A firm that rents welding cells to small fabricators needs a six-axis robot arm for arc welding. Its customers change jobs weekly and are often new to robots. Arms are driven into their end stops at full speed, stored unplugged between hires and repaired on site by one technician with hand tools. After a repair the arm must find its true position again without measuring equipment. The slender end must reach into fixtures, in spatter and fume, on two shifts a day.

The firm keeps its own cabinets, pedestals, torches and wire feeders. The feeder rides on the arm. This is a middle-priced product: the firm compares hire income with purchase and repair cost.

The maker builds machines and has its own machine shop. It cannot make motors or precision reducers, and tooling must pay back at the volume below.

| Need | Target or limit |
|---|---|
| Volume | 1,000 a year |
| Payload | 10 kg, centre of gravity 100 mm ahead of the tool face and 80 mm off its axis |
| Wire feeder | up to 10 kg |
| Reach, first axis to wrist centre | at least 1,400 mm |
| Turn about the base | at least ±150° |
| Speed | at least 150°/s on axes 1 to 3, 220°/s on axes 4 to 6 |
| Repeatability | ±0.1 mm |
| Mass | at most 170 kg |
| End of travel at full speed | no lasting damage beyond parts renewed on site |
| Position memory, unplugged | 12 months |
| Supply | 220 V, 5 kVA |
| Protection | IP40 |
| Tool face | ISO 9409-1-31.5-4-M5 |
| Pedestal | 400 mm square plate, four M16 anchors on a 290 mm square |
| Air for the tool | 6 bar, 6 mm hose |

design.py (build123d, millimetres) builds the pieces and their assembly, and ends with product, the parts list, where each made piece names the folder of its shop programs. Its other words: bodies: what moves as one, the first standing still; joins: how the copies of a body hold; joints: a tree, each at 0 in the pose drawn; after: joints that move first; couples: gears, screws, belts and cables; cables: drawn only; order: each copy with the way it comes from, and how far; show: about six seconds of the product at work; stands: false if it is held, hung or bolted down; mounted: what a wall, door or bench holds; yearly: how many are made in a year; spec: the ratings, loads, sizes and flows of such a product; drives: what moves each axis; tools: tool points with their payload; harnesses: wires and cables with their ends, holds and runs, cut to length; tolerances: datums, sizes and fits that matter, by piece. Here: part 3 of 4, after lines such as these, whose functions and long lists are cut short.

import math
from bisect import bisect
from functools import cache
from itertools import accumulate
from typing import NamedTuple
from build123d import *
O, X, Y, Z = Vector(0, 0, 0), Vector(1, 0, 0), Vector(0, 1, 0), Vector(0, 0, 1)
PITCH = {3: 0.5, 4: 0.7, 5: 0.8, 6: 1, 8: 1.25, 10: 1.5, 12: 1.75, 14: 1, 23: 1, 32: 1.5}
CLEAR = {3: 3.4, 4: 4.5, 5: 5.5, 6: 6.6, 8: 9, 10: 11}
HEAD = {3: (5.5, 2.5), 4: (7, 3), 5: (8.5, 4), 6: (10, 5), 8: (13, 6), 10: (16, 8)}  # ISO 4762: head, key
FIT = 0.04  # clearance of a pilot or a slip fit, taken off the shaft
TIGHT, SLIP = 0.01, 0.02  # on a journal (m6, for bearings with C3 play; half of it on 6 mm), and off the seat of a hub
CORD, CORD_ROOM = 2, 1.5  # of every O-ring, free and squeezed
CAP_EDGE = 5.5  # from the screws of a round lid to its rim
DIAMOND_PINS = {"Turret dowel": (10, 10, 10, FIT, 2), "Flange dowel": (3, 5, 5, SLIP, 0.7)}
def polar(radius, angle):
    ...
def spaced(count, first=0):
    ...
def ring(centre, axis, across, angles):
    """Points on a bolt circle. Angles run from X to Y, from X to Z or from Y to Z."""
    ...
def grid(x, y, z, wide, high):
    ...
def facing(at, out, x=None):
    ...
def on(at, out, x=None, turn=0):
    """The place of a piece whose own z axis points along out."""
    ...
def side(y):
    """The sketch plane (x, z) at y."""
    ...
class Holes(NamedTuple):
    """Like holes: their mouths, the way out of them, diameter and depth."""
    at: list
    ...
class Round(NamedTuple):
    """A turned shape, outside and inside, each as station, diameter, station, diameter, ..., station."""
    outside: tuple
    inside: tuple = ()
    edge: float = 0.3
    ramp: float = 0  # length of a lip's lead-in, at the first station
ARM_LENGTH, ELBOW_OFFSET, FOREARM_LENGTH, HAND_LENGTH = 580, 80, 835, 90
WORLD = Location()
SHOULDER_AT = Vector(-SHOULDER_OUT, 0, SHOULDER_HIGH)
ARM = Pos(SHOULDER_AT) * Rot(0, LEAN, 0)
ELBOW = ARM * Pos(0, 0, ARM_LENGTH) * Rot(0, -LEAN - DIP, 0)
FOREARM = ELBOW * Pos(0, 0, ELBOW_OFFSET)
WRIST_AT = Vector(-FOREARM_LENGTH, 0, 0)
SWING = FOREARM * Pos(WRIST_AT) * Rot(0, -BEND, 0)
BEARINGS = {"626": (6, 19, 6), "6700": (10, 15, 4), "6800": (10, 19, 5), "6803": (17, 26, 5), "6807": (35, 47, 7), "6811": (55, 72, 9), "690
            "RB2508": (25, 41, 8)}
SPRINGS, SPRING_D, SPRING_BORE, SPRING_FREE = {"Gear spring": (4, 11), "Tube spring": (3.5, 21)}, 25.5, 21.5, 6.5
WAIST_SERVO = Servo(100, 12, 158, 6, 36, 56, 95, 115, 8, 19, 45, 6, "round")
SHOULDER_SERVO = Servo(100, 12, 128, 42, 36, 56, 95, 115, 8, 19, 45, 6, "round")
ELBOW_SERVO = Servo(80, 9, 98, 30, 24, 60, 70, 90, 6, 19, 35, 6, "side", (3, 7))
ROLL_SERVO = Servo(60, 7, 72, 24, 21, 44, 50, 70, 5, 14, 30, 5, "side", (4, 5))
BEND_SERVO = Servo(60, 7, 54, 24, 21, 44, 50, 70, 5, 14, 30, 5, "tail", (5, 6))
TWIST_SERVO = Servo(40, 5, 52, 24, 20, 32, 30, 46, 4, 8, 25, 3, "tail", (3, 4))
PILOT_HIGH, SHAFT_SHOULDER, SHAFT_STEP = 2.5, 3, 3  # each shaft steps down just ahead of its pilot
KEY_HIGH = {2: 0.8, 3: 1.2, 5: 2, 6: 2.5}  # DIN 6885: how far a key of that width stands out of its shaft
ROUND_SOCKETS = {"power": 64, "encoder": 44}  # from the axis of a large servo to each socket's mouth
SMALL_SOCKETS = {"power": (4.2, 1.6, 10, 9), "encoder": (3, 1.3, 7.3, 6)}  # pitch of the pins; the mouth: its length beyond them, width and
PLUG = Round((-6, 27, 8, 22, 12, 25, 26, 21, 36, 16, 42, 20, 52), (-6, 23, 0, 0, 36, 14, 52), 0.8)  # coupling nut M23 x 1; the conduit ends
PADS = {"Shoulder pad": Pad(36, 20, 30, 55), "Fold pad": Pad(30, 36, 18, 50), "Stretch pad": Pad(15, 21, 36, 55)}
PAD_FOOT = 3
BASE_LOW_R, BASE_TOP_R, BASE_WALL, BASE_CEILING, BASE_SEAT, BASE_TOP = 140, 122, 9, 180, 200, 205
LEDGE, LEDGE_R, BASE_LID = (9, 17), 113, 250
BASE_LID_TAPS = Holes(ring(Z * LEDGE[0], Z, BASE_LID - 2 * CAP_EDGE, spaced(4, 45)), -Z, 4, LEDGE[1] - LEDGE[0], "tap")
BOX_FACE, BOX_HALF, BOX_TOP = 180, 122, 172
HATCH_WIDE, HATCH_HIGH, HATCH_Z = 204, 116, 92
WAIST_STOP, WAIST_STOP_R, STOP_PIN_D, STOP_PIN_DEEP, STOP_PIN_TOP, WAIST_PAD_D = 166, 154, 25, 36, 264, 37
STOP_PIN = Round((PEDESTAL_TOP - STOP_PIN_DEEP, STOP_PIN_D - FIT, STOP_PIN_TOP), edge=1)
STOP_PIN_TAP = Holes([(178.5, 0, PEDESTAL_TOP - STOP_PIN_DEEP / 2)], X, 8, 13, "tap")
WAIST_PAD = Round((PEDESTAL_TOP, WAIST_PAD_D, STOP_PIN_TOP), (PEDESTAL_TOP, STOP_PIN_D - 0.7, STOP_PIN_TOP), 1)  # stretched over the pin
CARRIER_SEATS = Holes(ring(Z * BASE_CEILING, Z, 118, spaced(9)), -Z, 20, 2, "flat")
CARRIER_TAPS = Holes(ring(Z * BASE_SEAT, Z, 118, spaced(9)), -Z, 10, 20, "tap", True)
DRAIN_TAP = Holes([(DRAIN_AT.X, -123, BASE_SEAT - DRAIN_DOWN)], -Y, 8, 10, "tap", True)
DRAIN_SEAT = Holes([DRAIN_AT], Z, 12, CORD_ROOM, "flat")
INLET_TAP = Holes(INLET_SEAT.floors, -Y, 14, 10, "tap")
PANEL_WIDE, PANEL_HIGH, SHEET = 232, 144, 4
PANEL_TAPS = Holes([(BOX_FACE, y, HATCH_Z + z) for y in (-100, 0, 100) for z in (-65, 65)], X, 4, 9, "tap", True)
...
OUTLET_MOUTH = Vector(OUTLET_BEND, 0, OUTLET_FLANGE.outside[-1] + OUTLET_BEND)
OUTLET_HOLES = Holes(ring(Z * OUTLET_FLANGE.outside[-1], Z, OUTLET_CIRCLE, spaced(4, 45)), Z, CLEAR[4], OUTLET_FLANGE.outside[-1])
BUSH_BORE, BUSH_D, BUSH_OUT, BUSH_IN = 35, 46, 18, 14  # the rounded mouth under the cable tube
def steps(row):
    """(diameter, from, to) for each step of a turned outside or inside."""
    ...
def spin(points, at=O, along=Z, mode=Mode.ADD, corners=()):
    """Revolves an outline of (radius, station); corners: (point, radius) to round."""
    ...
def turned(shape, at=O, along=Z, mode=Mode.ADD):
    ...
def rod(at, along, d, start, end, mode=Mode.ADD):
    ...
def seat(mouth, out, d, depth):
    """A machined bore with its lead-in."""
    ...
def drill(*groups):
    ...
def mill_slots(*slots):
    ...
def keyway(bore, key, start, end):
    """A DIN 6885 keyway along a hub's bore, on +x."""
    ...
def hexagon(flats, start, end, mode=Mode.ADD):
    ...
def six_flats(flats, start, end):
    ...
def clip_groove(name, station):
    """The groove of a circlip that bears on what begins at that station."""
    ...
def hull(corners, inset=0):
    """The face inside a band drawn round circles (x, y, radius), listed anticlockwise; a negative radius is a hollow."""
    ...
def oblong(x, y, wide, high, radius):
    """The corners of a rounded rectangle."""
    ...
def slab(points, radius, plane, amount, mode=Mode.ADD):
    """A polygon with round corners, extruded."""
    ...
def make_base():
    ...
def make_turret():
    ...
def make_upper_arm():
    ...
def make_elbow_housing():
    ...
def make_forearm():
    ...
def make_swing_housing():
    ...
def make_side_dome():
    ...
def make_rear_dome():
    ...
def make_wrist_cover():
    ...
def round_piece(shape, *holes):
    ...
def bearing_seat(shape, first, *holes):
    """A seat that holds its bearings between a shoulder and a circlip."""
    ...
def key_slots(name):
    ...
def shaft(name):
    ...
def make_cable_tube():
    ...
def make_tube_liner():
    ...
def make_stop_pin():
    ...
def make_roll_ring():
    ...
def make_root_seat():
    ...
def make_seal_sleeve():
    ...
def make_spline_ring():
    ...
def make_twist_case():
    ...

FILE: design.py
def make_thrust_sleeve():
    return round_piece(THRUST_SLEEVE)


def make_cup_washer():
    return round_piece(CUP_WASHER, cup_holes(*CUP_WASHER.outside[::2])[0])


def make_output_ring():
    return round_piece(OUTPUT_RING, *cup_holes(CUP_FACE, RING_FACE))


def make_tool_flange():
    with BuildPart() as piece:
        turned(TOOL_FLANGE)
        drill(TOOL_TAPS, TOOL_DOWEL, FLANGE_TAPS, FLANGE_DOWEL)
        mill_slots(FLANGE_NOTCH)
    return piece.part


def make_cartridge():
    return bearing_seat(CARTRIDGE, SIDE_STACK[0], CARTRIDGE_HOLES)


def make_trunnion():
    return bearing_seat(TRUNNION, SIDE_STACK[0], TRUNNION_HOLES)


def make_nose_seat():
    return bearing_seat(NOSE_SEAT, NOSE_STACK[0], NOSE_SEAT_HOLES)


def make_input_cap():
    return round_piece(INPUT_CAP, INPUT_CAP_HOLES)


def make_rod_seat():
    return bearing_seat(ROD_SEAT, ROD_BEARING_AT)


def make_spacer():
    return round_piece(SPACER)


def make_eccentric():
    return round_piece(ECCENTRIC, ECCENTRIC_SEAT, ECCENTRIC_HOLE, ECCENTRIC_PIN)


def make_drive_tube():
    with BuildPart() as tube:
        add(shaft("Drive tube"))
        clip_groove("Tube circlip", ROOT_BEARING_AT)
        hexagon(*TUBE_FLATS, Mode.SUBTRACT)
    return tube.part


def make_drive_rod():
    with BuildPart() as piece:
        add(shaft("Drive rod"))
        clip_groove("Rod circlip", ROD_MITRE_BACK)
        six_flats(*ROD_FLATS)
    return piece.part


def make_bend_shaft():
    return shaft("Bend shaft")


def make_twist_shaft():
    return shaft("Twist shaft")


def make_bevel_shaft():
    return shaft("Bevel shaft")


def make_input_shaft():
    return shaft("Input shaft")


# ---- Gears and pulleys
def half_tooth(module, teeth, radius):
    """Half the angle that an involute tooth of 20 degrees spans at a radius."""
    pitch = module * teeth / 2
    involute = lambda r: math.tan(a := math.acos(min(1, pitch * math.cos(math.radians(20)) / r))) - a
    return math.degrees((math.pi / 2 * module - BACKLASH) / (2 * pitch) + involute(pitch) - involute(radius))


def toothed(teeth, flank):
    """A gear's outline with a tooth on +x. flank: (radius, half angle) at the root, and at three points of the curve."""
    edges = []
    for angle in spaced(teeth):
        up, down = ([Vector(polar(r, angle + way * half)) for r, half in flank] for way in (-1, 1))
        following = Vector(polar(flank[0][0], angle + 360 / teeth - flank[0][1]))
        edges += [Edge.make_spline(up), Edge.make_line(up[-1], down[-1]), Edge.make_spline(down[::-1]), Edge.make_line(down[0], following)]
    return Face(Wire(edges))


def gear_face(name):
    """From where to where the teeth run."""
    return max(steps(GEARS[name][0].outside))[1:]


def spur_gear(name, *holes):
    blank, module, teeth, key = GEARS[name]
    start, end = gear_face(name)
    radii = [module * (teeth / 2 + rise) for rise in (-1.25, -0.6, 0.2, 1.02)]
    with BuildPart() as gear:
        turned(blank)
        with BuildSketch(Plane.XY.offset(start)):
            Circle(radii[-1] + 1)
            add(toothed(teeth, [(r, half_tooth(module, teeth, r)) for r in radii]), mode=Mode.SUBTRACT)
        extrude(amount=end - start, mode=Mode.SUBTRACT)
        if key:
            keyway(blank.inside[1], key, blank.inside[0], blank.inside[-1])
        drill(*holes)
    return gear.part


def make_waist_pinion():
    return spur_gear("Waist pinion")


def make_roll_pinion():
    return spur_gear("Roll pinion")


def make_bend_pinion():
    return spur_gear("Bend pinion")


def make_twist_pinion():
    return spur_gear("Twist pinion")


def make_twist_gear():
    with BuildPart() as gear:
        add(spur_gear("Twist gear"))
        hexagon(ROD_HEXAGON, *TWIST_GEAR.inside[::2], Mode.SUBTRACT)
    return gear.part


def make_bend_gear():
    with BuildPart() as gear:
        add(spur_gear("Bend gear"))
        six_flats(*QUILL_FLATS)
    return gear.part


def make_roll_gear():
    return spur_gear("Roll gear", ROLL_GEAR_SEATS, ROLL_GEAR_HOLES)


def groove_flank():
    """One side of a pulley's groove on +x: where its floor ends, where the tip's rounding begins, and where that meets the rim."""
    along, across, reach = Vector(polar(1, GROOVE_FLARE)), Vector(polar(1, GROOVE_FLARE + 90)), PULLEY_D / 2 - GROOVE_TIP
    low = X * (PULLEY_D / 2 - GROOVE_DEEP + GROOVE_R) + across * GROOVE_R
    high = low + along * (math.sqrt(reach ** 2 - (low.dot(across) + GROOVE_TIP) ** 2) - low.dot(along))
    return low, high, (high + across * GROOVE_TIP).normalized() * PULLEY_D / 2


def pulley(shape):
    """Each belt runs between a flange on the inner side of one pulley and one on the outer side of the other."""
    start, end = next((a, b) for d, a, b in steps(shape.outside) if d == PULLEY_D)
    low, high, rim = groove_flank()
    with BuildSketch() as groove:
        with BuildLine():
            Line(low, high)
            RadiusArc(high, rim, -GROOVE_TIP)
            Polyline(rim, rim + X, (rim.X + 1, 0))
            mirror(about=Plane.XZ)
            RadiusArc(low, (low.X, -low.Y), -GROOVE_R)
        make_face()
    with BuildPart() as wheel:
        turned(shape)
        with BuildSketch(Plane.XY.offset(start)):
            with PolarLocations(0, PULLEY_TEETH):
                add(groove.sketch)
        extrude(amount=end - start, mode=Mode.SUBTRACT)
        keyway(shape.inside[1], KEY_WIDE, PULLEY_BACK, PULLEY_FLOOR)
    return wheel.part


def make_driving_pulley():
    return pulley(DRIVING_PULLEY)


def make_driven_pulley():
    return pulley(DRIVEN_PULLEY)


# ---- Plates
PLATE_BORES = [(at, X, d, depth) for servo, at, bore in WRIST_MOTORS for d, depth in {servo.pilot: PILOT_HIGH + 0.5, bore: PLATE_THICK}.items()]
PLATE_BEARING = (ROLL_AT - X * PLATE_FRONT, -X, *BEARINGS["6700"][1:])
PLATE_RELIEF = Holes([ROLL_AT - X * TWIST_GEAR.outside[0]], -X, 13.5, 1.5, "flat")  # clears the inner ring


def make_motor_plate():
    with BuildPart() as plate:
        slab(MOTOR_PLATE, PLATE_CORNER, Plane.YZ.offset(-PLATE_FRONT), PLATE_THICK)
        for bore in (*PLATE_BORES, PLATE_BEARING):
            seat(*bore)
        drill(PLATE_RELIEF, PLATE_TAPS, PLATE_DOWELS, *PLATE_MOTOR_TAPS)
    return plate.part


def make_connector_panel():
    with BuildPart() as panel:
        with BuildSketch():
            RectangleRounded(PANEL_WIDE, PANEL_HIGH, 6)
            with Locations(*SOCKETS.values()):
                RectangleRounded(*SOCKET_CUT, 2, mode=Mode.SUBTRACT)
        extrude(amount=SHEET)
        drill(PANEL_HOLES, SOCKET_TAPS, BASE_BRACKET_TAPS, STANDOFF_HOLES, EARTH_TAP)
    return panel.part


def make_battery_board():
    with BuildPart() as board:
        with BuildSketch():
            Rectangle(BOARD_WIDE, BOARD_HIGH)
        extrude(amount=BOARD_THICK)
        drill(BOARD_HOLES, CELL_PEGS)
    return board.part


def hub_cap(d):
    with BuildPart() as cap:
        with BuildSketch():
            Circle(d / 2)
            with PolarLocations(d / 2 - CAP_EDGE, 4, 45):
                Circle(CLEAR[4] / 2, mode=Mode.SUBTRACT)
        extrude(amount=LID)
    return cap.part


def make_base_lid():
    return hub_cap(BASE_LID)


def make_shoulder_cap():
    return hub_cap(HUB_CAPS[0])


def make_elbow_cap():
    return hub_cap(HUB_CAPS[1])


def make_arm_cover():
    return hub_cap(ARM_COVER)


def make_wrist_gasket():
    screws = [(x, y) for x, y, _ in WRIST_COVER_SCREWS]
    with BuildPart() as gasket:
        with BuildSketch():
            add(hull(WRIST_COVER[0][1], -0.5))
            add(hull(WRIST_COVER[0][1], GASKET_WIDE), mode=Mode.SUBTRACT)
            with Locations(*screws):
                Circle(CLEAR[3] / 2, mode=Mode.SUBTRACT)
        extrude(amount=GASKET)
    return gasket.part


def bracket(leg, taps):
    """An angle of sheet: the foot lies on z = 0, and the saddle sits on the leg's outer face."""
    with BuildPart() as angle:
        with BuildSketch(Plane.YZ) as profile:
            Polygon((0, 0), (BRACKET_FOOT, 0), (BRACKET_FOOT, SHEET), (SHEET, SHEET), (SHEET, leg), (0, leg), align=None)
            fillet(profile.vertices().sort_by_distance((0, 0))[0], BRACKET_RADIUS + SHEET)
            fillet(profile.vertices().sort_by_distance((SHEET, SHEET))[0], BRACKET_RADIUS)
        extrude(amount=BRACKET_WIDE / 2, both=True)
        drill(BRACKET_HOLES, taps)
    return angle.part


def make_base_bracket():
    return bracket(BASE_BRACKET_LEG, BASE_SADDLE_TAPS)


def make_turret_bracket():
    return bracket(TURRET_BRACKET_LEG, TURRET_SADDLE_TAPS)


def make_elbow_bracket():
    outer, inner = ((p.X, p.Y, SADDLE_WIDE / 2) for p in ELBOW_SADDLE_TAPS.at)
    with BuildPart() as plate:
        with BuildSketch():
            add(hull([*((x, y, SADDLE_WIDE / 2) for x, y in ELBOW_BRACKET_SCREWS), (ELBOW_SADDLE_AT[0], ELBOW_SADDLE_AT[1] - 14, -8), outer, inner]))
        extrude(amount=SHEET)
        drill(ELBOW_BRACKET_HOLES, ELBOW_SADDLE_TAPS)
    return plate.part


# ---- Bought units
def servo_sockets(servo):
    """The mouth of each socket, and the way its plug comes out."""
    cap = servo.cap / 2 - servo.length
    if servo.outlet == "round":
        return {"power": (Vector(ROUND_SOCKETS["power"], 0, 24 - servo.body), X), "encoder": (Vector(ROUND_SOCKETS["encoder"], 0, cap), X)}
    places = {kind: way * (short / 2 + 0.8) for (kind, (_, _, short, _)), way in zip(SMALL_SOCKETS.items(), (1, -1))}
    if servo.outlet == "side":
        return {kind: (Vector(servo.cap_d / 2 + 4, 0, cap - 2 + step), X) for kind, step in places.items()}
    return {kind: (Vector(step, 0, -servo.length - 4), -Z) for kind, step in places.items()}


def rotor_shape(servo, gap=0):
    """Encoder disc, brake disc, magnet drum, shoulder and shaft."""
    thin, tail = servo.shaft + gap, -servo.body - servo.brake
    return Round((tail - 8 - gap, servo.cap_d / 2 + gap, tail - 6 + gap, servo.shaft / 2 + gap, -servo.body - 5 - gap, 0.6 * servo.frame + gap, -servo.body + gap, thin,
                  12 - servo.body - gap, 0.45 * servo.frame + gap, -servo.flange - 8 + gap, thin + SHAFT_STEP, SHAFT_SHOULDER, thin, servo.shaft_length))


def servo_case(servo):
    frame, tail = servo.frame, -servo.body - servo.brake
    groove = HEAD[servo.screw][0] / 2 + 0.7
    with BuildPart() as case:
        with BuildSketch():
            RectangleRounded(frame, frame, frame / 10)
        extrude(amount=-servo.flange)
        with BuildSketch(Plane.XY.offset(-servo.flange)):
            Rectangle(frame, frame)
            with PolarLocations(servo.circle / 2 + groove, 4, 45):
                SlotOverall(4 * groove, 2.4 * groove, mode=Mode.SUBTRACT)
            with GridLocations(frame / 2, frame, 2, 2):
                Rectangle(frame / 14, frame / 20, mode=Mode.SUBTRACT)
            with GridLocations(frame, frame / 2, 2, 2):
                Rectangle(frame / 20, frame / 14, mode=Mode.SUBTRACT)
        extrude(amount=servo.flange - servo.body)
        turned(Round((-servo.length, servo.cap_d, tail, frame - 6, -servo.body), edge=frame / 50))
        turned(Round((-1, servo.pilot - FIT, PILOT_HIGH)))
        if servo.outlet == "round":
            # cooling ribs of brake and encoder, and the screws of both
            for d, count, start, length in ((frame - 6, 36, tail, servo.brake - 2), (servo.cap_d, 16, -servo.length, servo.cap - 5)):
                with BuildSketch(Plane.XY.offset(start)):
                    with PolarLocations(d / 2, count, 180 / count):
                        Rectangle(3, 3.5)
                extrude(amount=length, mode=Mode.SUBTRACT)
            for at in ring(O, Z, servo.cap_d + 14, spaced(4, 45)) + ring(O, Z, frame - 14, spaced(4, 45)):
                rod(at, Z, 7, tail - 3, tail)
        for k, (kind, (mouth, out)) in enumerate(servo_sockets(servo).items()):
            if servo.outlet == "round":
                extrude(facing(mouth - out * 7, out) * hull(oblong(0, 0, 30, 30, 3)), -18)
                rod(mouth, out, PLUG.inside[1], -7, 0)
            else:
                pitch, beyond, short, deep = SMALL_SOCKETS[kind]
                plane, long = facing(mouth, out, Y), pitch * servo.ways[k] + beyond
                extrude(plane * hull(oblong(0, 0, long + 3, short + 3, 1)), -deep - 2)
                extrude(plane * hull(oblong(0, 0, long, short, 0.1)), -deep, mode=Mode.SUBTRACT)
        turned(rotor_shape(servo, 0.4), mode=Mode.SUBTRACT)
        drill(Holes(servo.bolts(O, Z), Z, CLEAR[servo.screw], servo.flange))
    return case.part


def shaft_tap(servo):
    return Holes([Z * servo.shaft_length], Z, servo.key, 3 * servo.key, "tap", True)


def servo_rotor(servo):
    with BuildPart() as rotor:
        turned(rotor_shape(servo))
        with BuildSketch(facing((servo.shaft / 2 + KEY_HIGH[servo.key], 0, servo.shaft_length / 2 + 5), X, Z)):
            SlotOverall(servo.shaft_length - 14, servo.key)  # DIN 6885 A
        extrude(amount=-servo.key / 2 - 1)
        drill(shaft_tap(servo))
    return rotor.part


def reducer_case(shape, o_ring, *holes):
    station, bore = o_ring
    with BuildPart() as case:
        turned(shape)
        turned(Round((station - 1.4, bore + 10, station + 1.4), (station - 1.4, bore, station + 1.4), 0.1), mode=Mode.SUBTRACT)
        drill(*holes)
    return case.part


def keyed_hub(shape, key):
    """A reducer's input gear or wave generator."""
    start, bore, end = shape.inside[:3]
    with BuildPart() as hub:
        turned(shape)
        keyway(bore, key, start, end)
    return hub.part


def mitre_tap(name):
    _, _, bore, hub, _, screw, station = MITRES[name]
    return Holes([(-hub / 2, 0, station)], -X, screw, (hub - bore) / 2 + 0.5, "tap")


def mitre_gear(name):
    """A stock mitre gear, with its cone's apex at the origin."""
    teeth, face, bore, hub, back, _, _ = MITRES[name]
    pitch, slant, virtual = teeth / 2, math.sqrt(0.5), teeth * math.sqrt(2)
    toe = 1 - face * slant / pitch
    heel = lambda rise, part=1: ((pitch + rise * slant) * part, (pitch - rise * slant) * part)
    flank = [(heel(rise)[0] / heel(rise)[1], half_tooth(1, virtual, virtual / 2 + rise) / slant) for rise in (-1.25, -0.6, 0.2, 1.05)]
    shoulder = heel(-2)
    with BuildPart() as gear:
        loft([Pos(0, 0, z) * toothed(teeth, [(r * z, half) for r, half in flank]) for z in (heel(1, toe)[1] - 1, back + 1)], ruled=True)
        spin([(bore / 2, heel(-1.6, toe)[1]), heel(-1.6, toe), heel(1, toe), heel(1), shoulder, (hub / 2, shoulder[1]), (hub / 2, back), (bore / 2, back)],
             mode=Mode.INTERSECT)
        keyway(bore, KEY_WIDE, 0, back)
        drill(mitre_tap(name))
    return gear.part


def belt(centres, high):
    """A toothed belt round two pulleys; the idler presses on the back of its upper run."""
    def outline(r, idler):
        wraps = [math.degrees(math.asin((r + idler) / math.hypot(run, high)) - math.atan2(high, run)) for run in (IDLER_AT, centres - IDLER_AT)]
        near, far = (Vector(polar(1, 90 + way * wrap)) for way, wrap in zip((-1, 1), wraps))
        centre, second = Vector(IDLER_AT, high), X * centres
        return Face(Wire([Edge.make_three_point_arc(near * r, -X * r, -Y * r), Edge.make_line(-Y * r, second - Y * r),
                          Edge.make_three_point_arc(second - Y * r, second + X * r, second + far * r), Edge.make_line(second + far * r, centre - far * idler),
                          Edge.make_three_point_arc(centre - far * idler, centre - Y * idler, centre - near * idler), Edge.make_line(centre - near * idler, near * r)]))
    inner, idler, (tooth, height) = PULLEY_D / 2, IDLER_D / 2, BELT_TOOTH
    inside = outline(inner, idler + BELT_BACK)
    with BuildPart() as band:
        with BuildSketch():
            add(outline(inner + BELT_BACK, idler))
            add(inside, mode=Mode.SUBTRACT)
            for free in inside.edges().filter_by(GeomType.LINE):
                along, count = free % 0.5, int(free.length / BELT_PITCH) - 3
                middle = free @ 0.5 + Z.cross(along) * (height - tooth)
                with Locations(*(middle + along * BELT_PITCH * (k - (count - 1) / 2) for k in range(count))):
                    Circle(tooth)
        extrude(amount=BELT_WIDE / 2, both=True)
    return band.part


def bearing_rings(code):
    bore, outside, width = BEARINGS[code]
    race, groove = (bore + part * (outside - bore) for part in (0.32, 0.2))
    row = lambda gap: (0, race + 2 * gap, 0.3 * width + gap / 2, groove + 2 * gap, 0.7 * width - gap / 2, race + 2 * gap, width)
    return round_piece(Round(row(0), (0, bore, width), 0.2)), round_piece(Round((0, outside, width), row(0.05), 0.2))

def circlip(name):
    d, groove, thick, back, lug = CIRCLIPS[name]
    way, gap = (1, 0.6) if groove < d else (-1, 4)
    eyes = groove / 2 + way * lug / 2
    spread = math.degrees(math.asin((lug + gap) / 2 / eyes))
    with BuildPart() as clip:
        with BuildSketch():
            Circle(groove / 2 + max(way * back, 0))
            Circle(groove / 2 + min(way * back, 0), mode=Mode.SUBTRACT)
            Polygon((0, 0), polar(2 * d, -spread), polar(2 * d, spread), align=None, mode=Mode.SUBTRACT)
            with Locations(polar(eyes, -spread), polar(eyes, spread)):
                Circle(lug / 2 - 0.05)
                Circle(lug / 5, mode=Mode.SUBTRACT)
        extrude(amount=thick)
    return clip.part


def diamond_pin(name):
    """Its round shank lies below z = 0. The head is relieved toward x, and bears on two lands across it."""
    d, shank, head, play, land = DIAMOND_PINS[name]
    with BuildPart() as pin:
        turned(Round((-shank, d + TIGHT, 0, d - play, head), edge=d / 10))
        with BuildSketch():
            Circle(d)
            Polygon((0.4 * d, 0), (land / 2, d / 2), (-land / 2, d / 2), (-0.4 * d, 0), (-land / 2, -d / 2), (land / 2, -d / 2), align=None, mode=Mode.SUBTRACT)
        extrude(amount=head, mode=Mode.SUBTRACT)
    return pin.part


def pinned(hole, out):
    """The place of a diamond pin at a hole's mouth, with its relief toward the pilot's axis."""
    mouth = Vector(hole.at[0])
    return on(mouth, out, Vector(mouth.X, mouth.Y))


def make_key():
    with BuildPart() as key:
        with BuildSketch():
            SlotOverall(KEY_LENGTH, KEY_WIDE)
        extrude(amount=KEY_WIDE)
    return key.part


def lip_seal(bore, outside, width):
    """Its open side, which faces the grease, lies on z = 0."""
    a, b = bore / 2, outside / 2
    lip, wall, web = min(2, (b - a) * 0.4), min(1.2, (b - a) / 4), width - min(2, width / 3)
    with BuildPart() as seal:
        spin([(a + 0.6, 0), (a, 1.5), (a, 2), (a + 0.6, width), (b, width), (b, 0), (b - wall, 0), (b - wall, web), (a + lip, web), (a + lip, 0)])
    return seal.part


def o_ring(station, bore):
    with BuildPart() as cord:
        Torus((bore + CORD) / 2, CORD / 2)
    return Pos(0, 0, station) * cord.part


def face_ring(name):
    return o_ring(CORD_ROOM / 2, FACE_RINGS[name])


@cache
def cap_screw(size, length):
    head, key = HEAD[size]
    with BuildPart() as screw:
        spin([(0, -length), (size / 2 - 0.4, -length), (size / 2, 0.4 - length), (size / 2, 0), (head / 2, 0), (head / 2, 0.9 * size), (0.45 * head, size), (0, size)])
        hexagon(key, 0.45 * size, size, Mode.SUBTRACT)
    return screw.part


@cache
def set_screw(size, length):
    with BuildPart() as screw:
        turned(Round((-length, size, 0), edge=0.4))
        hexagon(size / 2, -min(size, length) / 2, 0, Mode.SUBTRACT)
    return screw.part


def countersink(size):
    """The cone under the head of an ISO 10642 screw, from the shank up."""
    return [(size / 2, -0.62 * size), (1.12 * size, 0)]


def pinion_washer(name):
    size, d, thick = PINION_WASHERS[name]
    with BuildPart() as washer:
        turned(Round((0, d, thick), (0, CLEAR[size], thick), 0.2))
        spin([(0, countersink(size)[0][1]), *countersink(size), (0, 0)], Z * thick, mode=Mode.SUBTRACT)
    return washer.part


def pinion_screw(name):
    size, length = PINION_WASHERS[name][0], PINION_SCREW_LENGTH
    with BuildPart() as screw:
        spin([(0, -length), (size / 2 - 0.4, -length), (size / 2, 0.4 - length), *countersink(size), (0, 0)])
        hexagon(size - 2, -size / 2, 0, Mode.SUBTRACT)
    return screw.part


def plain_ring(bore, outside, width):
    with BuildPart() as washer:
        with BuildSketch():
            Circle(outside / 2)
            Circle(bore / 2, mode=Mode.SUBTRACT)
        extrude(amount=width)
    return washer.part


def make_end_screw():
    with BuildPart() as screw:
        with Locations(Z * END_WASHER[1]):
            add(cap_screw(*END_SCREW))
        rod(O, Z, END_WASHER[0], 0, END_WASHER[1])
    return screw.part


def stop_pad(name):
    wide, high, thick, _ = PADS[name]
    well = Holes([Z * thick], Z, 7.5, thick - PAD_FOOT, "flat")
    with BuildPart() as pad:
        extrude(hull(oblong(0, 0, wide, high, 2)), thick)
        drill(well, Holes(well.floors, Z, CLEAR[4], PAD_FOOT))
    return pad.part


def make_conduit_elbow():
    """It closes the cable tube, leads the harness off along +x and grips it there."""
    start, bore = OUTLET_FLANGE.outside[-1], OUTLET_FLANGE.inside[-2]
    with BuildPart() as elbow:
        turned(OUTLET_FLANGE._replace(edge=0.1))
        with BuildSketch(Plane.XY.offset(start)):
            Circle(OUTLET_PIPE / 2)
            Circle(bore / 2, mode=Mode.SUBTRACT)
        revolve(axis=Axis((OUTLET_BEND, 0, start), Y), revolution_arc=90)
        turned(Round((0, OUTLET_PIPE + 4, OUTLET_GRIP), (0, SADDLES["Trunk saddle"][0], OUTLET_GRIP), 1), OUTLET_MOUTH, X)
        drill(OUTLET_HOLES)
    return elbow.part


def make_tube_bush():
    bore, neck, mouth = BUSH_BORE / 2, CABLE_TUBE.inside[1] / 2, BUSH_D / 2
    with BuildPart() as bush:
        spin([(bore, -BUSH_OUT), (mouth, -BUSH_OUT), (mouth, 0), (neck, 0), (neck, BUSH_IN), (bore, BUSH_IN)], corners=[((bore, -BUSH_OUT), 5), ((bore, BUSH_IN), 2)])
    return bush.part


def make_earth_nut():
    with BuildPart() as nut:
        hexagon(8, 0, 4.7)  # ISO 4032 M5
        rod(O, Z, 5, 0, 4.7, Mode.SUBTRACT)
    return nut.part


def fitting(shape, flats, start, end):
    """A turned fitting with spanner flats."""
    with BuildPart() as piece:
        hexagon(flats, start, end)
        if shape.inside:
            rod(O, Z, flats - 4, start, end, Mode.SUBTRACT)
        turned(shape)
    return piece.part


def make_panel_socket():
    with BuildPart() as housing:
        extrude(hull(oblong(0, 0, *SOCKET_FLANGE[:2], 4)), SOCKET_FLANGE[2])
        extrude(hull(oblong(0, 0, *SOCKET_BODY[:2], 5)), SOCKET_BODY[2])
        extrude(hull(oblong(0, 0, *SOCKET_CUT, 3), 0.5), -SOCKET_REAR)
        with BuildSketch(Plane.XY.offset(SOCKET_BODY[2])):
            RectangleRounded(*SOCKET_CUT, 2)
            with GridLocations(7, 7, 10, 4):
                Rectangle(2.5, 2.5, mode=Mode.SUBTRACT)
        extrude(amount=-14, mode=Mode.SUBTRACT)
        for x in (-22, 22):
            rod((x, 0, 16), Y, 5, -SOCKET_BODY[1] / 2 - 1.2, SOCKET_BODY[1] / 2 + 1.2)
        drill(Holes(grid(0, 0, SOCKET_FLANGE[2], *SOCKET_SCREWS), Z, CLEAR[4], SOCKET_FLANGE[2]))
    return housing.part


def saddle(name):
    """A clamp over a bundle that runs along y."""
    d, span = SADDLES[name]
    with BuildPart() as clamp:
        with BuildSketch(Plane.XZ):
            Rectangle(span + 10, 2 * SADDLE_FOOT)
            SlotOverall(2 * d + 5, d + 5, rotation=90)
            SlotOverall(2 * d, d, rotation=90, mode=Mode.SUBTRACT)
            split(bisect_by=Plane.ZX)
        extrude(amount=SADDLE_WIDE / 2, both=True)
        drill(Holes(ring(Z * SADDLE_FOOT, Z, span, (0, 180)), Z, CLEAR[4], SADDLE_FOOT))
    return clamp.part


# ---- Places
WAIST_MOTOR = on(WAIST_MOTOR_AT, -Z)
WAIST_ROTOR = on(WAIST_MOTOR_AT, -Z, Vector(polar(-1, WAIST_MOTOR_ANGLE)), 180 / WAIST_PINION_TEETH)
SHOULDER_AXIS, SHOULDER_HUB = on(SHOULDER_AT, Y), ARM * on(O, Y)
SHOULDER_MOTOR = on(SHOULDER_AT + Y * SHOULDER_MOTOR_SEAT, Y, -Z)
ELBOW_AXIS, ELBOW_HUB = ELBOW * on(O, Y), ARM * on(Z * ARM_LENGTH, Y)
ELBOW_MOTOR = ELBOW * on(Y * ELBOW_MOTOR_SEAT, Y, Z)
ROLL_AXIS = FOREARM * on(O, -X)
ROD_AXIS = ROLL_AXIS * Rot(0, 0, 180)
ROLL_MOTOR, BEND_MOTOR, TWIST_MOTOR = ELBOW * on(ROLL_MOTOR_AT, -X, -Z), ELBOW * on(BEND_MOTOR_AT, -X), ELBOW * on(TWIST_MOTOR_AT, -X, Z)
BEND_ROTOR, TWIST_ROTOR = (ELBOW * on(at, -X, turn=180 / SHAFT_TEETH) for at in (BEND_MOTOR_AT, TWIST_MOTOR_AT))
BEND_SEAT, TWIST_SEAT = (FOREARM * on(WRIST_AT + X * apex, out) for out, apex in WRIST_SIDES)
BEND_SIDE, TWIST_SIDE = BEND_SEAT * Rot(0, 0, 180 / MITRES["Bend mitre"][0]), TWIST_SEAT * Rot(0, 0, 180 / MITRES["Twist mitre"][0])
TUBE_END, ROD_END = FOREARM * on(WRIST_AT + X * BEND_APEX, X), FOREARM * on(WRIST_AT + X * TWIST_APEX, X, -Y)
THROAT_AXIS = FOREARM * on(WRIST_AT, X)
NEAR_CHEEK, FAR_CHEEK = (FOREARM * on(WRIST_AT, out) for out, _ in WRIST_SIDES)
CROSS_AXIS, HAND_AXIS = SWING * on(O, Y, turn=180 / MITRES["Twist mitre"][0]), SWING * on(O, -X)
IDLERS = [FOREARM * on(*place) for place in IDLERS_AT]
PANEL = on((BOX_FACE, 0, HATCH_Z), X)
BOARD = PANEL * on((*BOARD_AT, SHEET - STANDOFF), -Z, -X)
BASE_BRACKET, TURRET_BRACKET = PANEL * on(BASE_BRACKET_AT, -Z, -X), on(TURRET_BRACKET_AT, Y, -X)
TRUNK_SADDLE, OUTLET = BASE_BRACKET * on(Z * BASE_SADDLE_AT, -Y), on(Z * DRUM_PAD, Z, turn=OUTLET_HEADING)
ARM_SADDLES = [TURRET_BRACKET * on(Z * TURRET_SADDLE_AT, -Y, Z), *(ARM * on(at, Y) for at in ARM_SADDLES_AT)]
BRANCH_SADDLE = on(BRANCH_SADDLE_AT, -Y, Z)
REAR_FACE = ELBOW * Location(REAR)
ELBOW_SADDLE = REAR_FACE * Pos(*ELBOW_SADDLE_AT, SHEET)
AIR_FITTINGS = [on(INLET_TAP.at[0], -Y), ELBOW * on(AIR_TAP.at[0], -Y)]
PLUGS = [motor * on(*socket) for motor, servo in ((WAIST_MOTOR, WAIST_SERVO), (SHOULDER_MOTOR, SHOULDER_SERVO)) for socket in servo_sockets(servo).values()]
PLUG_COPIES = [f"{kind} plug-{k}" for k in (1, 2) for kind in ("Motor", "Encoder")]
# each short shaft: its place, the stations of its bearings, and the copies of shaft, seat and mitre gear
SPINDLES = [(BEND_SIDE, SIDE_STACK, "Bend shaft-1", "Cartridge-1", "Bend mitre-1"), (TWIST_SIDE, SIDE_STACK, "Twist shaft-1", "Cartridge-2", "Twist mitre-2"),
            (CROSS_AXIS, SIDE_STACK, "Twist shaft-2", "Trunnion-1", "Twist mitre-3"), (HAND_AXIS, NOSE_STACK, "Bevel shaft-1", "Nose seat-1", "Twist mitre-4")]
# each key's body and place
KEYS = [(body, place * on(slot.at, X, Z)) for name, body, place in (
    ("Bend shaft", "bend side shaft", BEND_SIDE), ("Twist shaft", "twist side shaft", TWIST_SIDE), ("Twist shaft", "cross shaft", CROSS_AXIS), ("Bevel shaft", "bevel shaft", HAND_AXIS),
    ("Input shaft", "bend input", NEAR_CHEEK), ("Drive tube", "tube", ROLL_AXIS), ("Drive rod", "rod", ROD_AXIS)) for slot in key_slots(name)]
PULLEYS = [("bend side shaft", BEND_SIDE), ("twist side shaft", TWIST_SIDE), ("cross shaft", CROSS_AXIS), ("bend input", NEAR_CHEEK)]


def at(place, station):
    return place * Pos(0, 0, station)


def heads(body, frame, holes, grip=0):
    """A screw over each hole, with grip between its head and the hole's mouth."""
    return [(body, frame * on(Vector(p) + holes.out * grip, holes.out)) for p in holes.at]


def mitre_grub(body, place, name, length):
    """A set screw opposite the key."""
    _, _, bore, *_, station = MITRES[name]
    return body, place * on((-(bore - SLIP) / 2 - length, 0, station), -X)


# bearings: code, then each copy's place and the copies that carry its inner and outer ring
RACES = {
    "Centre": ("6811", [(at(WORLD, CENTRE_BEARING[0]), "Centre gear-1", "Turret-1")]),
    "Spindle": ("6800", [(at(place, station), axle, holder) for place, stack, axle, holder, _ in SPINDLES for station in stack]
                + [(at(NEAR_CHEEK, SIDE_STACK[1]), "Input shaft-1", "Input cap-1")]),
    "End": ("626", [(at(ROLL_AXIS, ROD_SHOULDER), "Drive rod-1", "Rod seat-1"), (at(NEAR_CHEEK, INPUT_BEARING_AT), "Input shaft-1", "Bend flexspline-1")]),
    "Small": ("6700", [(at(ROLL_AXIS, TWIST_GEAR.outside[0]), "Twist gear-1", "Motor plate-1"), (at(ROLL_AXIS, BEND_GEAR.outside[0]), "Twist gear-1", "Bend gear-1")]),
    "Rear tube": ("6803", [*((at(ROLL_AXIS, station), "Bend gear-1", "Roll gear-1") for station in QUILL_STACK), (at(ROLL_AXIS, ROOT_BEARING_AT), "Drive tube-1", "Root seat-1")]),
    "Front tube": ("6903", [(at(ROLL_AXIS, TUBE_SHOULDER), "Drive tube-1", "Forearm-1")]),
    "Swing": ("6807", [(at(FAR_CHEEK, TRUNNION.outside[0]), "Trunnion-1", "Swing housing-1")]),
    "Flange": ("RB2508", [(at(HAND_AXIS, OUTPUT_BACK), "Tool flange-1", "Twist case-1")])}
END_SCREWS = [*((body, at(place, PULLEY_FLOOR)) for body, place in PULLEYS), ("bevel shaft", at(HAND_AXIS, TWIST_WAVE.outside[-1])),
              ("bend input", NEAR_CHEEK * on(Z * INPUT_BEARING_AT, -Z)), ("rod", at(ROLL_AXIS, ROD_END_AT)), ("twist rotor", at(TWIST_ROTOR, TWIST_PINION.inside[2]))]
PINION_ENDS = {"Waist": [("waist rotor", at(WAIST_ROTOR, WAIST_PINION.inside[2]))],
               "Wrist": [("roll rotor", at(ROLL_MOTOR, ROLL_PINION.inside[2])), ("bend rotor", at(BEND_ROTOR, BEND_PINION.inside[2]))]}
SHIMS = [(body, at(place, MITRES[name][4])) for body, place, name in (
    ("bend side shaft", BEND_SIDE, "Bend mitre"), ("twist side shaft", TWIST_SIDE, "Twist mitre"), ("cross shaft", CROSS_AXIS, "Twist mitre"), ("bevel shaft", HAND_AXIS, "Twist mitre"))]
# cap screws of class 12.9: size, length, and each copy's body and place
SCREWS = {
    "Carrier screw": (10, 35, heads("base", WORLD, CARRIER_SEATS, -CARRIER_SEATS.depth)),
    "Turret screw": (10, 40, heads("turret", WORLD, TURRET_TAPS, WAIST_CASE_HOLES.depth)),
    "Large motor screw": (8, 25, heads("turret", WORLD, WAIST_MOTOR_TAPS, WAIST_SERVO.flange) + heads("turret", WORLD, SHOULDER_MOTOR_TAPS, SHOULDER_SERVO.flange)),
    "Shoulder case screw": (8, 35, heads("turret", WORLD, SHOULDER_CASE_TAPS, SHOULDER_CASE_HOLES.depth)),
    "Shoulder hub screw": (10, 30, heads("upper arm", ARM, SHOULDER_HUB_HOLES)),
    "Elbow hub screw": (8, 30, heads("upper arm", ARM, ELBOW_HUB_HOLES)),
    "Shoulder gear screw": (6, 55, [("shoulder rotor", at(SHOULDER_AXIS, SHOULDER_INPUT.outside[-1]))]),
    "Elbow gear screw": (6, 50, [("elbow rotor", at(ELBOW_AXIS, ELBOW_INPUT.outside[-1]))]),
    "Elbow case screw": (5, 25, heads("elbow", ELBOW, ELBOW_CASE_TAPS, ELBOW_CASE_HOLES.depth)),
    "Elbow motor screw": (6, 16, heads("elbow", ELBOW, ELBOW_MOTOR_TAPS, ELBOW_SERVO.flange)),
    "Plate screw": (6, 16, heads("elbow", ELBOW, BULKHEAD_HOLES)),
    "Wrist motor screw": (5, 16, [s for taps in PLATE_MOTOR_TAPS[:2] for s in heads("elbow", ELBOW, taps, ROLL_SERVO.flange)]),
    "Twist motor screw": (4, 12, heads("elbow", ELBOW, PLATE_MOTOR_TAPS[2], TWIST_SERVO.flange)),
    "Roll case screw": (5, 35, heads("elbow", ROLL_AXIS, ROLL_CASE_HOLES)),
    "Roll gear screw": (3, 20, heads("roll input", ROLL_AXIS, ROLL_GEAR_HOLES)),
    "Roll ring screw": (5, 16, heads("forearm", ROLL_AXIS, ROLL_RING_HOLES)),
    "Root screw": (6, 30, heads("forearm", ROLL_AXIS, ROLL_RING_TAPS, ROOT_HOLES.depth)),
    "Cartridge screw": (3, 8, heads("forearm", BEND_SEAT, CARTRIDGE_HOLES) + heads("forearm", TWIST_SEAT, CARTRIDGE_HOLES)),
    "Bend case screw": (3, 18, heads("forearm", NEAR_CHEEK, INPUT_CAP_HOLES)),
    "Trunnion screw": (3, 12, heads("forearm", FAR_CHEEK, TRUNNION_HOLES)),
    "Swing screw": (5, 16, heads("swing", SWING, SWING_HOLES)),
    "Nose screw": (3, 18, heads("swing", HAND_AXIS, SPLINE_RING_SEATS, -SPLINE_RING_SEATS.depth)),
    "Twist case screw": (3, 8, heads("swing", HAND_AXIS, TWIST_CASE_HOLES)),
    "Tool flange screw": (4, 16, heads("flange", HAND_AXIS, FLANGE_TAPS, TOOL_FLANGE.outside[2] - CUP_WASHER.outside[0])),
    "Idler screw": (4, 16, [s for place in IDLERS for s in heads("forearm", place, ECCENTRIC_HOLE)]),
    "Wrist cover screw": (3, 8, [s for taps in COVER_TAPS for s in heads("forearm", FOREARM, taps, GASKET_SQUEEZED + COVER_SEAT)]),
    "Side dome screw": (4, 10, heads("elbow", ELBOW, SIDE_DOME_TAPS, COVER_SEAT)),
    "Rear dome screw": (4, 10, heads("elbow", ELBOW, REAR_DOME_TAPS, COVER_SEAT)),
    "Arm cover screw": (4, 8, [s for taps in (*CAP_TAPS, ARM_COVER_TAPS) for s in heads("upper arm", ARM, taps, LID)]),
    "Base lid screw": (4, 10, heads("base", WORLD, BASE_LID_TAPS, LID)),
    "Panel screw": (4, 10, heads("base", WORLD, PANEL_TAPS, SHEET)),
    "Socket screw": (4, 8, heads("base", PANEL, SOCKET_TAPS, SOCKET_FLANGE[2])),
    "Bracket screw": (4, 8, heads("base", BASE_BRACKET, BRACKET_HOLES) + heads("turret", TURRET_BRACKET, BRACKET_HOLES)),
    "Elbow bracket screw": (4, 12, heads("elbow", REAR_FACE, ELBOW_BRACKET_HOLES)),
    "Saddle screw": (4, 8, heads("base", BASE_BRACKET, BASE_SADDLE_TAPS, SADDLE_FOOT) + heads("turret", TURRET_BRACKET, TURRET_SADDLE_TAPS, SADDLE_FOOT)
                     + heads("turret", WORLD, BRANCH_SADDLE_TAPS, SADDLE_FOOT) + heads("elbow", REAR_FACE, ELBOW_SADDLE_TAPS, SADDLE_FOOT)),
    "Conduit screw": (4, 12, heads("turret", OUTLET, OUTLET_HOLES) + heads("upper arm", ARM, ARM_SADDLE_TAPS, SADDLE_FOOT)),
    "Board screw": (3, 8, heads("base", BOARD, BOARD_HOLES)),
    "Earth screw": (5, 12, heads("base", PANEL, EARTH_TAP)),
    "Pad screw": (4, 8, [(body, at(place, PAD_FOOT)) for body, places in (("turret", SHOULDER_PADS), ("upper arm", [ARM * place for place in ELBOW_PADS.values()]))
                         for place in places])}
TWIST_MITRES = [("rod", ROD_END), ("twist side shaft", TWIST_SIDE), ("cross shaft", CROSS_AXIS), ("bevel shaft", HAND_AXIS)]
SET_SCREWS = {
    "Stop pin screw": (8, 12, [("base", on((WAIST_STOP_R + STOP_PIN.outside[1] / 2 + 12, 0, STOP_PIN_TAP.at[0][2]), X))]),
    "Bend mitre screw": (4, 5, [mitre_grub("tube", TUBE_END, "Tube mitre", 5), mitre_grub("bend side shaft", BEND_SIDE, "Bend mitre", 5)]),
    "Twist mitre screw": (3, 4, [mitre_grub(body, place, "Twist mitre", 4) for body, place in TWIST_MITRES]),
    "Throat screw": (5, 30, heads("forearm", FOREARM, THROAT_TAP, 30 - THROAT_TAP.depth - FIT / 2)),
    "Grease plug": (8, 8, heads("turret", WORLD, WAIST_GREASE) + heads("turret", WORLD, SHOULDER_GREASE) + heads("upper arm", ARM, HUB_GREASE)
                    + heads("forearm", FOREARM, WRIST_GREASE) + heads("elbow", ELBOW, ELBOW_GREASE) + heads("base", WORLD, DRAIN_TAP) + heads("elbow", ELBOW, ROLL_GREASE))}


def screws(name):
    size, length, copies = SCREWS.get(name) or SET_SCREWS[name]
    return [place * (cap_screw if name in SCREWS else set_screw)(size, length) for _, place in copies]


def races(name, which):
    code, copies = RACES[name]
    piece = bearing_rings(code)[which]
    return [place * piece for place, *_ in copies]


def clipped(name, *seats):
    """Circlips, each ahead of a station of a place."""
    return each([at(place, station - CIRCLIPS[name][2]) for place, station in seats], circlip(name))


def each(places, piece):
    return [place * piece for place in places]


if __name__ == "__main__":
    assembly = Compound(children=[
        # base
        WORLD * make_base(),  # Base-1
        on(Z * LEDGE[0], -Z) * make_base_lid(),  # Base lid-1
        PANEL * make_connector_panel(),  # Connector panel-1
        PANEL * Pos(*SOCKETS["power"], SHEET) * make_panel_socket(),  # Power socket-1
        PANEL * Pos(*SOCKETS["encoder"], SHEET) * make_panel_socket(),  # Encoder socket-1
        BOARD * make_battery_board(),  # Battery board-1
        *each([PANEL * on(p, -Z) for p in STANDOFF_HOLES.at], round_piece(Round((0, STANDOFF_HOLES.d, STANDOFF), (0, 3, STANDOFF), 0.1))),  # Standoff
        PANEL * on((*EARTH_AT, -LUG), -Z) * make_earth_nut(),  # Earth nut-1

        BASE_BRACKET * make_base_bracket(),  # Base bracket-1
        WORLD * make_cable_tube(),  # Cable tube-1
        at(WORLD, BASE_SEAT - CORD_ROOM) * face_ring("Tube"),  # Tube O-ring-1
        at(WORLD, TUBE_FOOT) * make_tube_bush(),  # Tube bush-1
        WORLD * make_tube_liner(),  # Tube liner-1
        Pos(DRAIN_SEAT.floors[0]) * face_ring("Drain"),  # Drain O-ring-1
        Pos(WAIST_STOP_R, 0, 0) * make_stop_pin(),  # Stop pin-1
        Pos(WAIST_STOP_R, 0, 0) * round_piece(WAIST_PAD),  # Waist pad-1
        # axis 1
        WORLD * round_piece(WAIST_CARRIER, CARRIER_TAPS, CARRIER_WAY),  # Waist carrier-1
        WORLD * reducer_case(WAIST_CASE, O_RINGS["Waist"], WAIST_CASE_HOLES, TURRET_DOWEL._replace(out=Z)),  # Waist case-1
        Rot(0, 0, WAIST_MOTOR_ANGLE) * spur_gear("Centre gear"),  # Centre gear-1
        WORLD * o_ring(*O_RINGS["Waist"]),  # Waist O-ring-1
        on(Z * WAIST_CASE.inside[2], -Z) * lip_seal(*SEALS["Waist"]),  # Waist seal-1
        WORLD * make_turret(),  # Turret-1
        pinned(TURRET_DOWEL, Z) * diamond_pin("Turret dowel"),  # Turret dowel-1
        at(WORLD, DRUM_PAD - TUBE_SEAL[2]) * lip_seal(*TUBE_SEAL),  # Tube seal-1
        *each([at(WAIST_MOTOR, PILOT_HIGH), at(SHOULDER_MOTOR, PILOT_HIGH)], face_ring("Large motor")),  # Large motor O-ring
        WAIST_MOTOR * servo_case(WAIST_SERVO),  # Waist motor-1
        WAIST_ROTOR * servo_rotor(WAIST_SERVO),  # Waist rotor-1
        WAIST_ROTOR * make_waist_pinion(),  # Waist pinion-1
        *each([place for _, place in PINION_ENDS["Waist"]], pinion_washer("Waist")),  # Waist pinion washer
        *each([at(place, PINION_WASHERS["Waist"][2]) for _, place in PINION_ENDS["Waist"]], pinion_screw("Waist")),  # Waist pinion screw
        TURRET_BRACKET * make_turret_bracket(),  # Turret bracket-1
        # axis 2
        SHOULDER_MOTOR * servo_case(SHOULDER_SERVO),  # Shoulder motor-1
        at(SHOULDER_AXIS, SHOULDER_MOTOR_SEAT) * servo_rotor(SHOULDER_SERVO),  # Shoulder rotor-1
        SHOULDER_AXIS * reducer_case(SHOULDER_CASE, O_RINGS["Shoulder"], SHOULDER_CASE_HOLES),  # Shoulder case-1
        SHOULDER_AXIS * keyed_hub(SHOULDER_INPUT, SHOULDER_SERVO.key),  # Shoulder input gear-1
        SHOULDER_HUB * round_piece(SHOULDER_OUTPUT, SHOULDER_OUTPUT_TAPS),  # Shoulder output-1
        SHOULDER_AXIS * o_ring(*O_RINGS["Shoulder"]),  # Shoulder O-ring-1
        at(SHOULDER_AXIS, SHOULDER_CASE.inside[2]) * lip_seal(*SEALS["Shoulder"]),  # Shoulder seal-1
        *each(SHOULDER_PADS, stop_pad("Shoulder pad")),  # Shoulder pad
        ARM * make_upper_arm(),  # Upper arm-1
        *each([at(SHOULDER_HUB, HUB_SEAT), at(ELBOW_HUB, HUB_SEAT)], face_ring("Hub")),  # Hub O-ring
        at(SHOULDER_HUB, ARM_PAD) * make_shoulder_cap(),  # Shoulder cap-1
        at(ELBOW_HUB, ARM_PAD) * make_elbow_cap(),  # Elbow cap-1
        ARM * on(ARM_COVER_AT, Y, turn=45) * make_arm_cover(),  # Arm cover-1
        # axis 3
        ELBOW_AXIS * reducer_case(ELBOW_CASE, O_RINGS["Elbow"], ELBOW_CASE_HOLES),  # Elbow case-1
        ELBOW_AXIS * keyed_hub(ELBOW_INPUT, ELBOW_SERVO.key),  # Elbow input gear-1
        ELBOW_HUB * round_piece(ELBOW_OUTPUT, ELBOW_OUTPUT_TAPS),  # Elbow output-1
        ELBOW_AXIS * o_ring(*O_RINGS["Elbow"]),  # Elbow O-ring-1
        at(ELBOW_AXIS, ELBOW_CASE.inside[2]) * lip_seal(*SEALS["Elbow"]),  # Elbow seal-1
        ELBOW * make_elbow_housing(),  # Elbow housing-1
        at(ELBOW_MOTOR, PILOT_HIGH) * face_ring("Elbow motor"),  # Elbow motor O-ring-1
        ELBOW_MOTOR * servo_case(ELBOW_SERVO),  # Elbow motor-1
        at(ELBOW_AXIS, ELBOW_MOTOR_SEAT) * servo_rotor(ELBOW_SERVO),  # Elbow rotor-1
        ELBOW * Location(side(ELBOW_NEAR)) * make_side_dome(),  # Side dome-1
        REAR_FACE * make_rear_dome(),  # Rear dome-1
        ARM * ELBOW_PADS["Fold pad"] * stop_pad("Fold pad"),  # Fold pad-1
        ARM * ELBOW_PADS["Stretch pad"] * stop_pad("Stretch pad"),  # Stretch pad-1
        ELBOW * on(FILLER_TAP.at[0], -Y) * fitting(FILLER_PLUG, 21, 1.5, 9),  # Filler plug-1
        # wrist motors and their gears
        ELBOW * make_motor_plate(),  # Motor plate-1
        *each([ELBOW * on(Vector(p) + X * 6, -X) for p in PLATE_DOWELS.at], round_piece(Round((0, 5, 12)))),  # Plate dowel
        ROLL_MOTOR * servo_case(ROLL_SERVO),  # Roll motor-1
        ROLL_MOTOR * servo_rotor(ROLL_SERVO),  # Roll rotor-1
        ROLL_MOTOR * make_roll_pinion(),  # Roll pinion-1
        BEND_MOTOR * servo_case(BEND_SERVO),  # Bend motor-1
        BEND_ROTOR * servo_rotor(BEND_SERVO),  # Bend rotor-1
        BEND_ROTOR * make_bend_pinion(),  # Bend pinion-1
        TWIST_MOTOR * servo_case(TWIST_SERVO),  # Twist motor-1
        TWIST_ROTOR * servo_rotor(TWIST_SERVO),  # Twist rotor-1
        TWIST_ROTOR * make_twist_pinion(),  # Twist pinion-1
        *each([place for _, place in PINION_ENDS["Wrist"]], pinion_washer("Wrist")),  # Wrist pinion washer
        *each([at(place, PINION_WASHERS["Wrist"][2]) for _, place in PINION_ENDS["Wrist"]], pinion_screw("Wrist")),  # Wrist pinion screw
        ROD_AXIS * make_twist_gear(),  # Twist gear-1
        ROLL_AXIS * make_bend_gear(),  # Bend gear-1
        ROLL_AXIS * make_roll_gear(),  # Roll gear-1
        at(ROLL_AXIS, GEAR_SPRING_AT) * plain_ring(SPRING_BORE, SPRING_D, SPRINGS["Gear spring"][0]),  # Gear spring-1
        # axis 4
        ROLL_AXIS * make_roll_ring(),  # Roll ring-1
        ROLL_AXIS * round_piece(ROLL_CASE, ROLL_CASE_HOLES),  # Roll case-1
        ROLL_AXIS * round_piece(ROLL_INPUT, ROLL_INPUT_TAPS),  # Roll input shaft-1
        ROLL_AXIS * round_piece(ROLL_OUTPUT, ROLL_OUTPUT_TAPS),  # Roll output-1
        at(ROLL_AXIS, ROLL_CASE.inside[-3]) * lip_seal(*ROLL_SEAL),  # Roll seal-1
        at(ROLL_AXIS, ROLL_RING.inside[-3]) * lip_seal(*REAR_TUBE_SEAL),  # Rear tube seal-1
        ROLL_AXIS * Pos(RING_DOWEL.floors[0]) * round_piece(Round((0, 5, 12))),  # Root dowel-1
        FOREARM * make_forearm(),  # Forearm-1
        ROLL_AXIS * make_root_seat(),  # Root seat-1
        at(ROLL_AXIS, TUBE_SPRING_AT) * plain_ring(SPRING_BORE, SPRING_D, SPRINGS["Tube spring"][0]),  # Tube spring-1
        at(THROAT_AXIS, TUBE_SEAL_FLOOR - FRONT_TUBE_SEAL[2]) * lip_seal(*FRONT_TUBE_SEAL),  # Front tube seal-1
        ROLL_AXIS * make_drive_tube(),  # Drive tube-1
        ROLL_AXIS * make_seal_sleeve(),  # Seal sleeve-1
        ROD_AXIS * make_drive_rod(),  # Drive rod-1
        *clipped("Tube circlip", (ROLL_AXIS, ROOT_BEARING_AT)),  # Tube circlip
        *clipped("Rod circlip", (ROLL_AXIS, ROD_MITRE_BACK)),  # Rod circlip
        *each([ROLL_AXIS * on(Z * station, out) for station, out in zip(NEEDLE_FLOORS, (-Z, Z))], round_piece(NEEDLE)),  # Needle bearing
        *each([ROLL_AXIS * on(Z * QUILL_STACK[1], -Z), THROAT_AXIS * on(Z * TUBE_BEARING_AT, -Z)], make_spacer()),  # Spacer
        THROAT_AXIS * make_rod_seat(),  # Rod seat-1
        at(THROAT_AXIS, ROD_SEAT.outside[0]) * round_piece(END_CAP),  # End cap-1
        # side shafts and belts
        TUBE_END * mitre_gear("Tube mitre"),  # Tube mitre-1
        BEND_SIDE * mitre_gear("Bend mitre"),  # Bend mitre-1
        *each([place for _, place in TWIST_MITRES], mitre_gear("Twist mitre")),  # Twist mitre
        *each([place for _, place in SHIMS], plain_ring(*SHIM)),  # Shim
        *each([BEND_SEAT, TWIST_SEAT], make_cartridge()),  # Cartridge
        BEND_SIDE * make_bend_shaft(),  # Bend shaft-1
        *each([TWIST_SIDE, CROSS_AXIS], make_twist_shaft()),  # Twist shaft
        *each([at(place, SEAL_FLOOR - SPINDLE_SEAL[2]) for _, place in PULLEYS], lip_seal(*SPINDLE_SEAL)),  # Spindle seal
        *clipped("Circlip", *((place, stack[0]) for place, stack, *_ in SPINDLES), (THROAT_AXIS, ROD_BEARING_AT)),  # Circlip
        *each([place for _, place in KEYS], make_key()),  # Key
        *each([place for _, place in END_SCREWS], make_end_screw()),  # End screw
        *each([place for _, place in PULLEYS[:2]], make_driving_pulley()),  # Driving pulley
        *each([place for _, place in PULLEYS[2:]], make_driven_pulley()),  # Driven pulley
        FOREARM * on(WRIST_AT - Y * BELT_AT, -Y) * belt(BEND_APEX, IDLER_HEIGHTS[0]),  # Bend belt-1
        FOREARM * on(WRIST_AT + Y * BELT_AT, -Y) * belt(TWIST_APEX, IDLER_HEIGHTS[1]),  # Twist belt-1
        *each(IDLERS, make_eccentric()),  # Eccentric
        *each([at(place, BELT_AT + step) for place in IDLERS for step in (-IDLER_WIDE, 0)], round_piece(IDLER)),  # Idler
        *each([at(NEAR_CHEEK, FORK_HALF), at(FAR_CHEEK, FORK_HALF)], make_wrist_gasket()),  # Wrist gasket
        *each([at(cheek, FORK_HALF + GASKET_SQUEEZED) for cheek in (NEAR_CHEEK, FAR_CHEEK)], make_wrist_cover()),  # Wrist cover
        # axis 5
        NEAR_CHEEK * round_piece(BEND_CASE, INPUT_CAP_HOLES._replace(depth=FORK_HALF - CHEEK_SEAT)),  # Bend case-1
        NEAR_CHEEK * on(Z * BEND_CASE.inside[2], -Z) * lip_seal(*BEND_SEAL),  # Bend seal-1
        NEAR_CHEEK * keyed_hub(BEND_WAVE, KEY_WIDE),  # Bend wave generator-1
        SWING * on(O, -Y) * round_piece(BEND_OUTPUT, BEND_OUTPUT_TAPS),  # Bend flexspline-1
        NEAR_CHEEK * make_input_shaft(),  # Input shaft-1
        NEAR_CHEEK * make_input_cap(),  # Input cap-1
        at(NEAR_CHEEK, SEALED_BORE[1]) * plain_ring(*INPUT_SHIM),  # Input shim-1
        FAR_CHEEK * make_trunnion(),  # Trunnion-1
        at(FAR_CHEEK, SWING_HALF - SEALS["Swing"][2]) * lip_seal(*SEALS["Swing"]),  # Swing seal-1
        SWING * make_swing_housing(),  # Swing housing-1
        # axis 6
        HAND_AXIS * make_nose_seat(),  # Nose seat-1
        HAND_AXIS * make_bevel_shaft(),  # Bevel shaft-1
        HAND_AXIS * round_piece(TWIST_SPLINE, SPLINE_HOLES),  # Twist circular spline-1
        HAND_AXIS * keyed_hub(TWIST_WAVE, KEY_WIDE),  # Twist wave generator-1
        HAND_AXIS * round_piece(TWIST_OUTPUT, *cup_holes(CUP_FLOOR, CUP_FACE)),  # Twist flexspline-1
        HAND_AXIS * make_spline_ring(),  # Spline ring-1
        HAND_AXIS * make_twist_case(),  # Twist case-1
        HAND_AXIS * make_thrust_sleeve(),  # Thrust sleeve-1
        at(HAND_AXIS, TWIST_CASE.outside[-1] - TWIST_SEAL[2]) * lip_seal(*TWIST_SEAL),  # Flange seal-1
        HAND_AXIS * make_cup_washer(),  # Cup washer-1
        HAND_AXIS * make_output_ring(),  # Output ring-1
        at(HAND_AXIS, OUTPUT_BACK - FLANGE_SHIM[2]) * plain_ring(*FLANGE_SHIM),  # Flange shim-1
        HAND_AXIS * pinned(FLANGE_DOWEL, -Z) * diamond_pin("Flange dowel"),  # Flange dowel-1
        HAND_AXIS * make_tool_flange(),  # Tool flange-1
        # what holds and ends the harness
        *each(PLUGS[::2], round_piece(PLUG)),  # Motor plug
        *each(PLUGS[1::2], round_piece(PLUG)),  # Encoder plug
        TRUNK_SADDLE * saddle("Trunk saddle"),  # Trunk saddle-1
        OUTLET * make_conduit_elbow(),  # Conduit elbow-1
        *each(ARM_SADDLES, saddle("Arm saddle")),  # Arm saddle
        BRANCH_SADDLE * saddle("Branch saddle"),  # Branch saddle-1
        ELBOW * on(GLAND_TAP.at[0], Y) * fitting(GLAND, 30, 0, 5),  # Gland-1
        REAR_FACE * make_elbow_bracket(),  # Elbow bracket-1
        ELBOW_SADDLE * saddle("Elbow saddle"),  # Elbow saddle-1
        *each(AIR_FITTINGS, fitting(AIR_FITTING, 18, 0, 5)),  # Air fitting
        # bearings
        *races("Centre", 0),  # Centre inner ring
        *races("Centre", 1),  # Centre outer ring
        *races("Spindle", 0),  # Spindle inner ring
        *races("Spindle", 1),  # Spindle outer ring
        *races("End", 0),  # End inner ring
        *races("End", 1),  # End outer ring
        *races("Small", 0),  # Small inner ring
        *races("Small", 1),  # Small outer ring
        *races("Rear tube", 0),  # Rear tube inner ring
        *races("Rear tube", 1),  # Rear tube outer ring
        *races("Front tube", 0),  # Front tube inner ring
        *races("Front tube", 1),  # Front tube outer ring
        *races("Swing", 0),  # Swing inner ring
        *races("Swing", 1),  # Swing outer ring
        *races("Flange", 0),  # Flange inner ring
        *races("Flange", 1),  # Flange outer ring
        # screws
        *screws("Carrier screw"),  # Carrier screw
        *screws("Turret screw"),  # Turret screw
        *screws("Large motor screw"),  # Large motor screw
        *screws("Shoulder case screw"),  # Shoulder case screw
        *screws("Shoulder hub screw"),  # Shoulder hub screw
        *screws("Elbow hub screw"),  # Elbow hub screw
        *screws("Shoulder gear screw"),  # Shoulder gear screw
        *screws("Elbow gear screw"),  # Elbow gear screw
        *screws("Elbow case screw"),  # Elbow case screw
        *screws("Elbow motor screw"),  # Elbow motor screw
        *screws("Plate screw"),  # Plate screw
        *screws("Wrist motor screw"),  # Wrist motor screw
        *screws("Twist motor screw"),  # Twist motor screw
        *screws("Roll case screw"),  # Roll case screw
        *screws("Roll gear screw"),  # Roll gear screw
        *screws("Roll ring screw"),  # Roll ring screw
        *screws("Root screw"),  # Root screw
        *screws("Cartridge screw"),  # Cartridge screw
        *screws("Bend case screw"),  # Bend case screw
        *screws("Trunnion screw"),  # Trunnion screw
        *screws("Swing screw"),  # Swing screw
        *screws("Nose screw"),  # Nose screw
        *screws("Twist case screw"),  # Twist case screw
        *screws("Tool flange screw"),  # Tool flange screw
        *screws("Idler screw"),  # Idler screw
        *screws("Wrist cover screw"),  # Wrist cover screw
        *screws("Side dome screw"),  # Side dome screw
        *screws("Rear dome screw"),  # Rear dome screw
        *screws("Arm cover screw"),  # Arm cover screw
        *screws("Base lid screw"),  # Base lid screw
        *screws("Panel screw"),  # Panel screw
        *screws("Socket screw"),  # Socket screw
        *screws("Bracket screw"),  # Bracket screw
        *screws("Elbow bracket screw"),  # Elbow bracket screw
        *screws("Saddle screw"),  # Saddle screw
        *screws("Board screw"),  # Board screw
        *screws("Earth screw"),  # Earth screw
        *screws("Conduit screw"),  # Conduit screw
        *screws("Pad screw"),  # Pad screw
        *screws("Stop pin screw"),  # Stop pin screw
        *screws("Bend mitre screw"),  # Bend mitre screw
        *screws("Twist mitre screw"),  # Twist mitre screw
        *screws("Throat screw"),  # Throat screw
        *screws("Grease plug"),  # Grease plug
    ])


# ---- The product
def point(place, *local):
    return [round(v, 3) for v in (place * Pos(*local or (0, 0, 0))).position]


def way(place, local=Z):
    return [round(v, 5) for v in (place * Pos(local)).position - place.position]


def named(name, *numbers):
    """Copies of a piece; without numbers, all copies of a screw."""
    return [f"{name}-{k}" for k in numbers or range(1, len((SCREWS.get(name) or SET_SCREWS[name])[2]) + 1)]


def firsts(*names):
    return [f"{name}-1" for name in names]


def rings(name, number=1):
    return [f"{name} inner ring-{number}", f"{name} outer ring-{number}"]


def threads(*groups):
    return [{"male": False, "d": h.d, "pitch": PITCH[h.d], "from": list(Vector(a)), "to": list(b)} for h in groups for a, b in zip(h.at, h.floors)]


def stub(shape):
    start, d, end = shape.outside[:3]
    return [{"male": True, "d": d, "pitch": PITCH[d], "from": [0, 0, end], "to": [0, 0, start]}]


def made(material, finish, *names):
    return {name: {"folder": name.lower().replace(" ", "_"), "material": material, "finish": finish} for name in names}


def bought(what, material, finish, grams, *taps):
    return {"bought": what, "material": material, "finish": finish, "grams": grams} | ({"threads": threads(*taps)} if taps else {})


def unit(what, finish, parts):
    return {name: bought(what, "alloy steel 42CrMo4", finish, *rest) for name, rest in parts.items()}


def motor_parts(axis):
    servo, _, watts, torque, _, case_grams, rotor_grams = MOTORS[axis]
    what = f"AC servo motor 220 V {watts} W {torque} N m with 24 V brake, shaft seal and 17-bit absolute encoder"
    case = bought(what, "aluminium A380", "black paint", case_grams)
    if servo.outlet == "round":
        case["threads"] = [{"male": True, "d": PLUG.inside[1], "pitch": 1, "from": list(mouth - out * 7), "to": list(mouth)} for mouth, out in servo_sockets(servo).values()]
    return {f"{axis} motor": case, f"{axis} rotor": bought(what, "steel C45", "steel", rotor_grams, *[shaft_tap(servo)] if servo.key else [])}
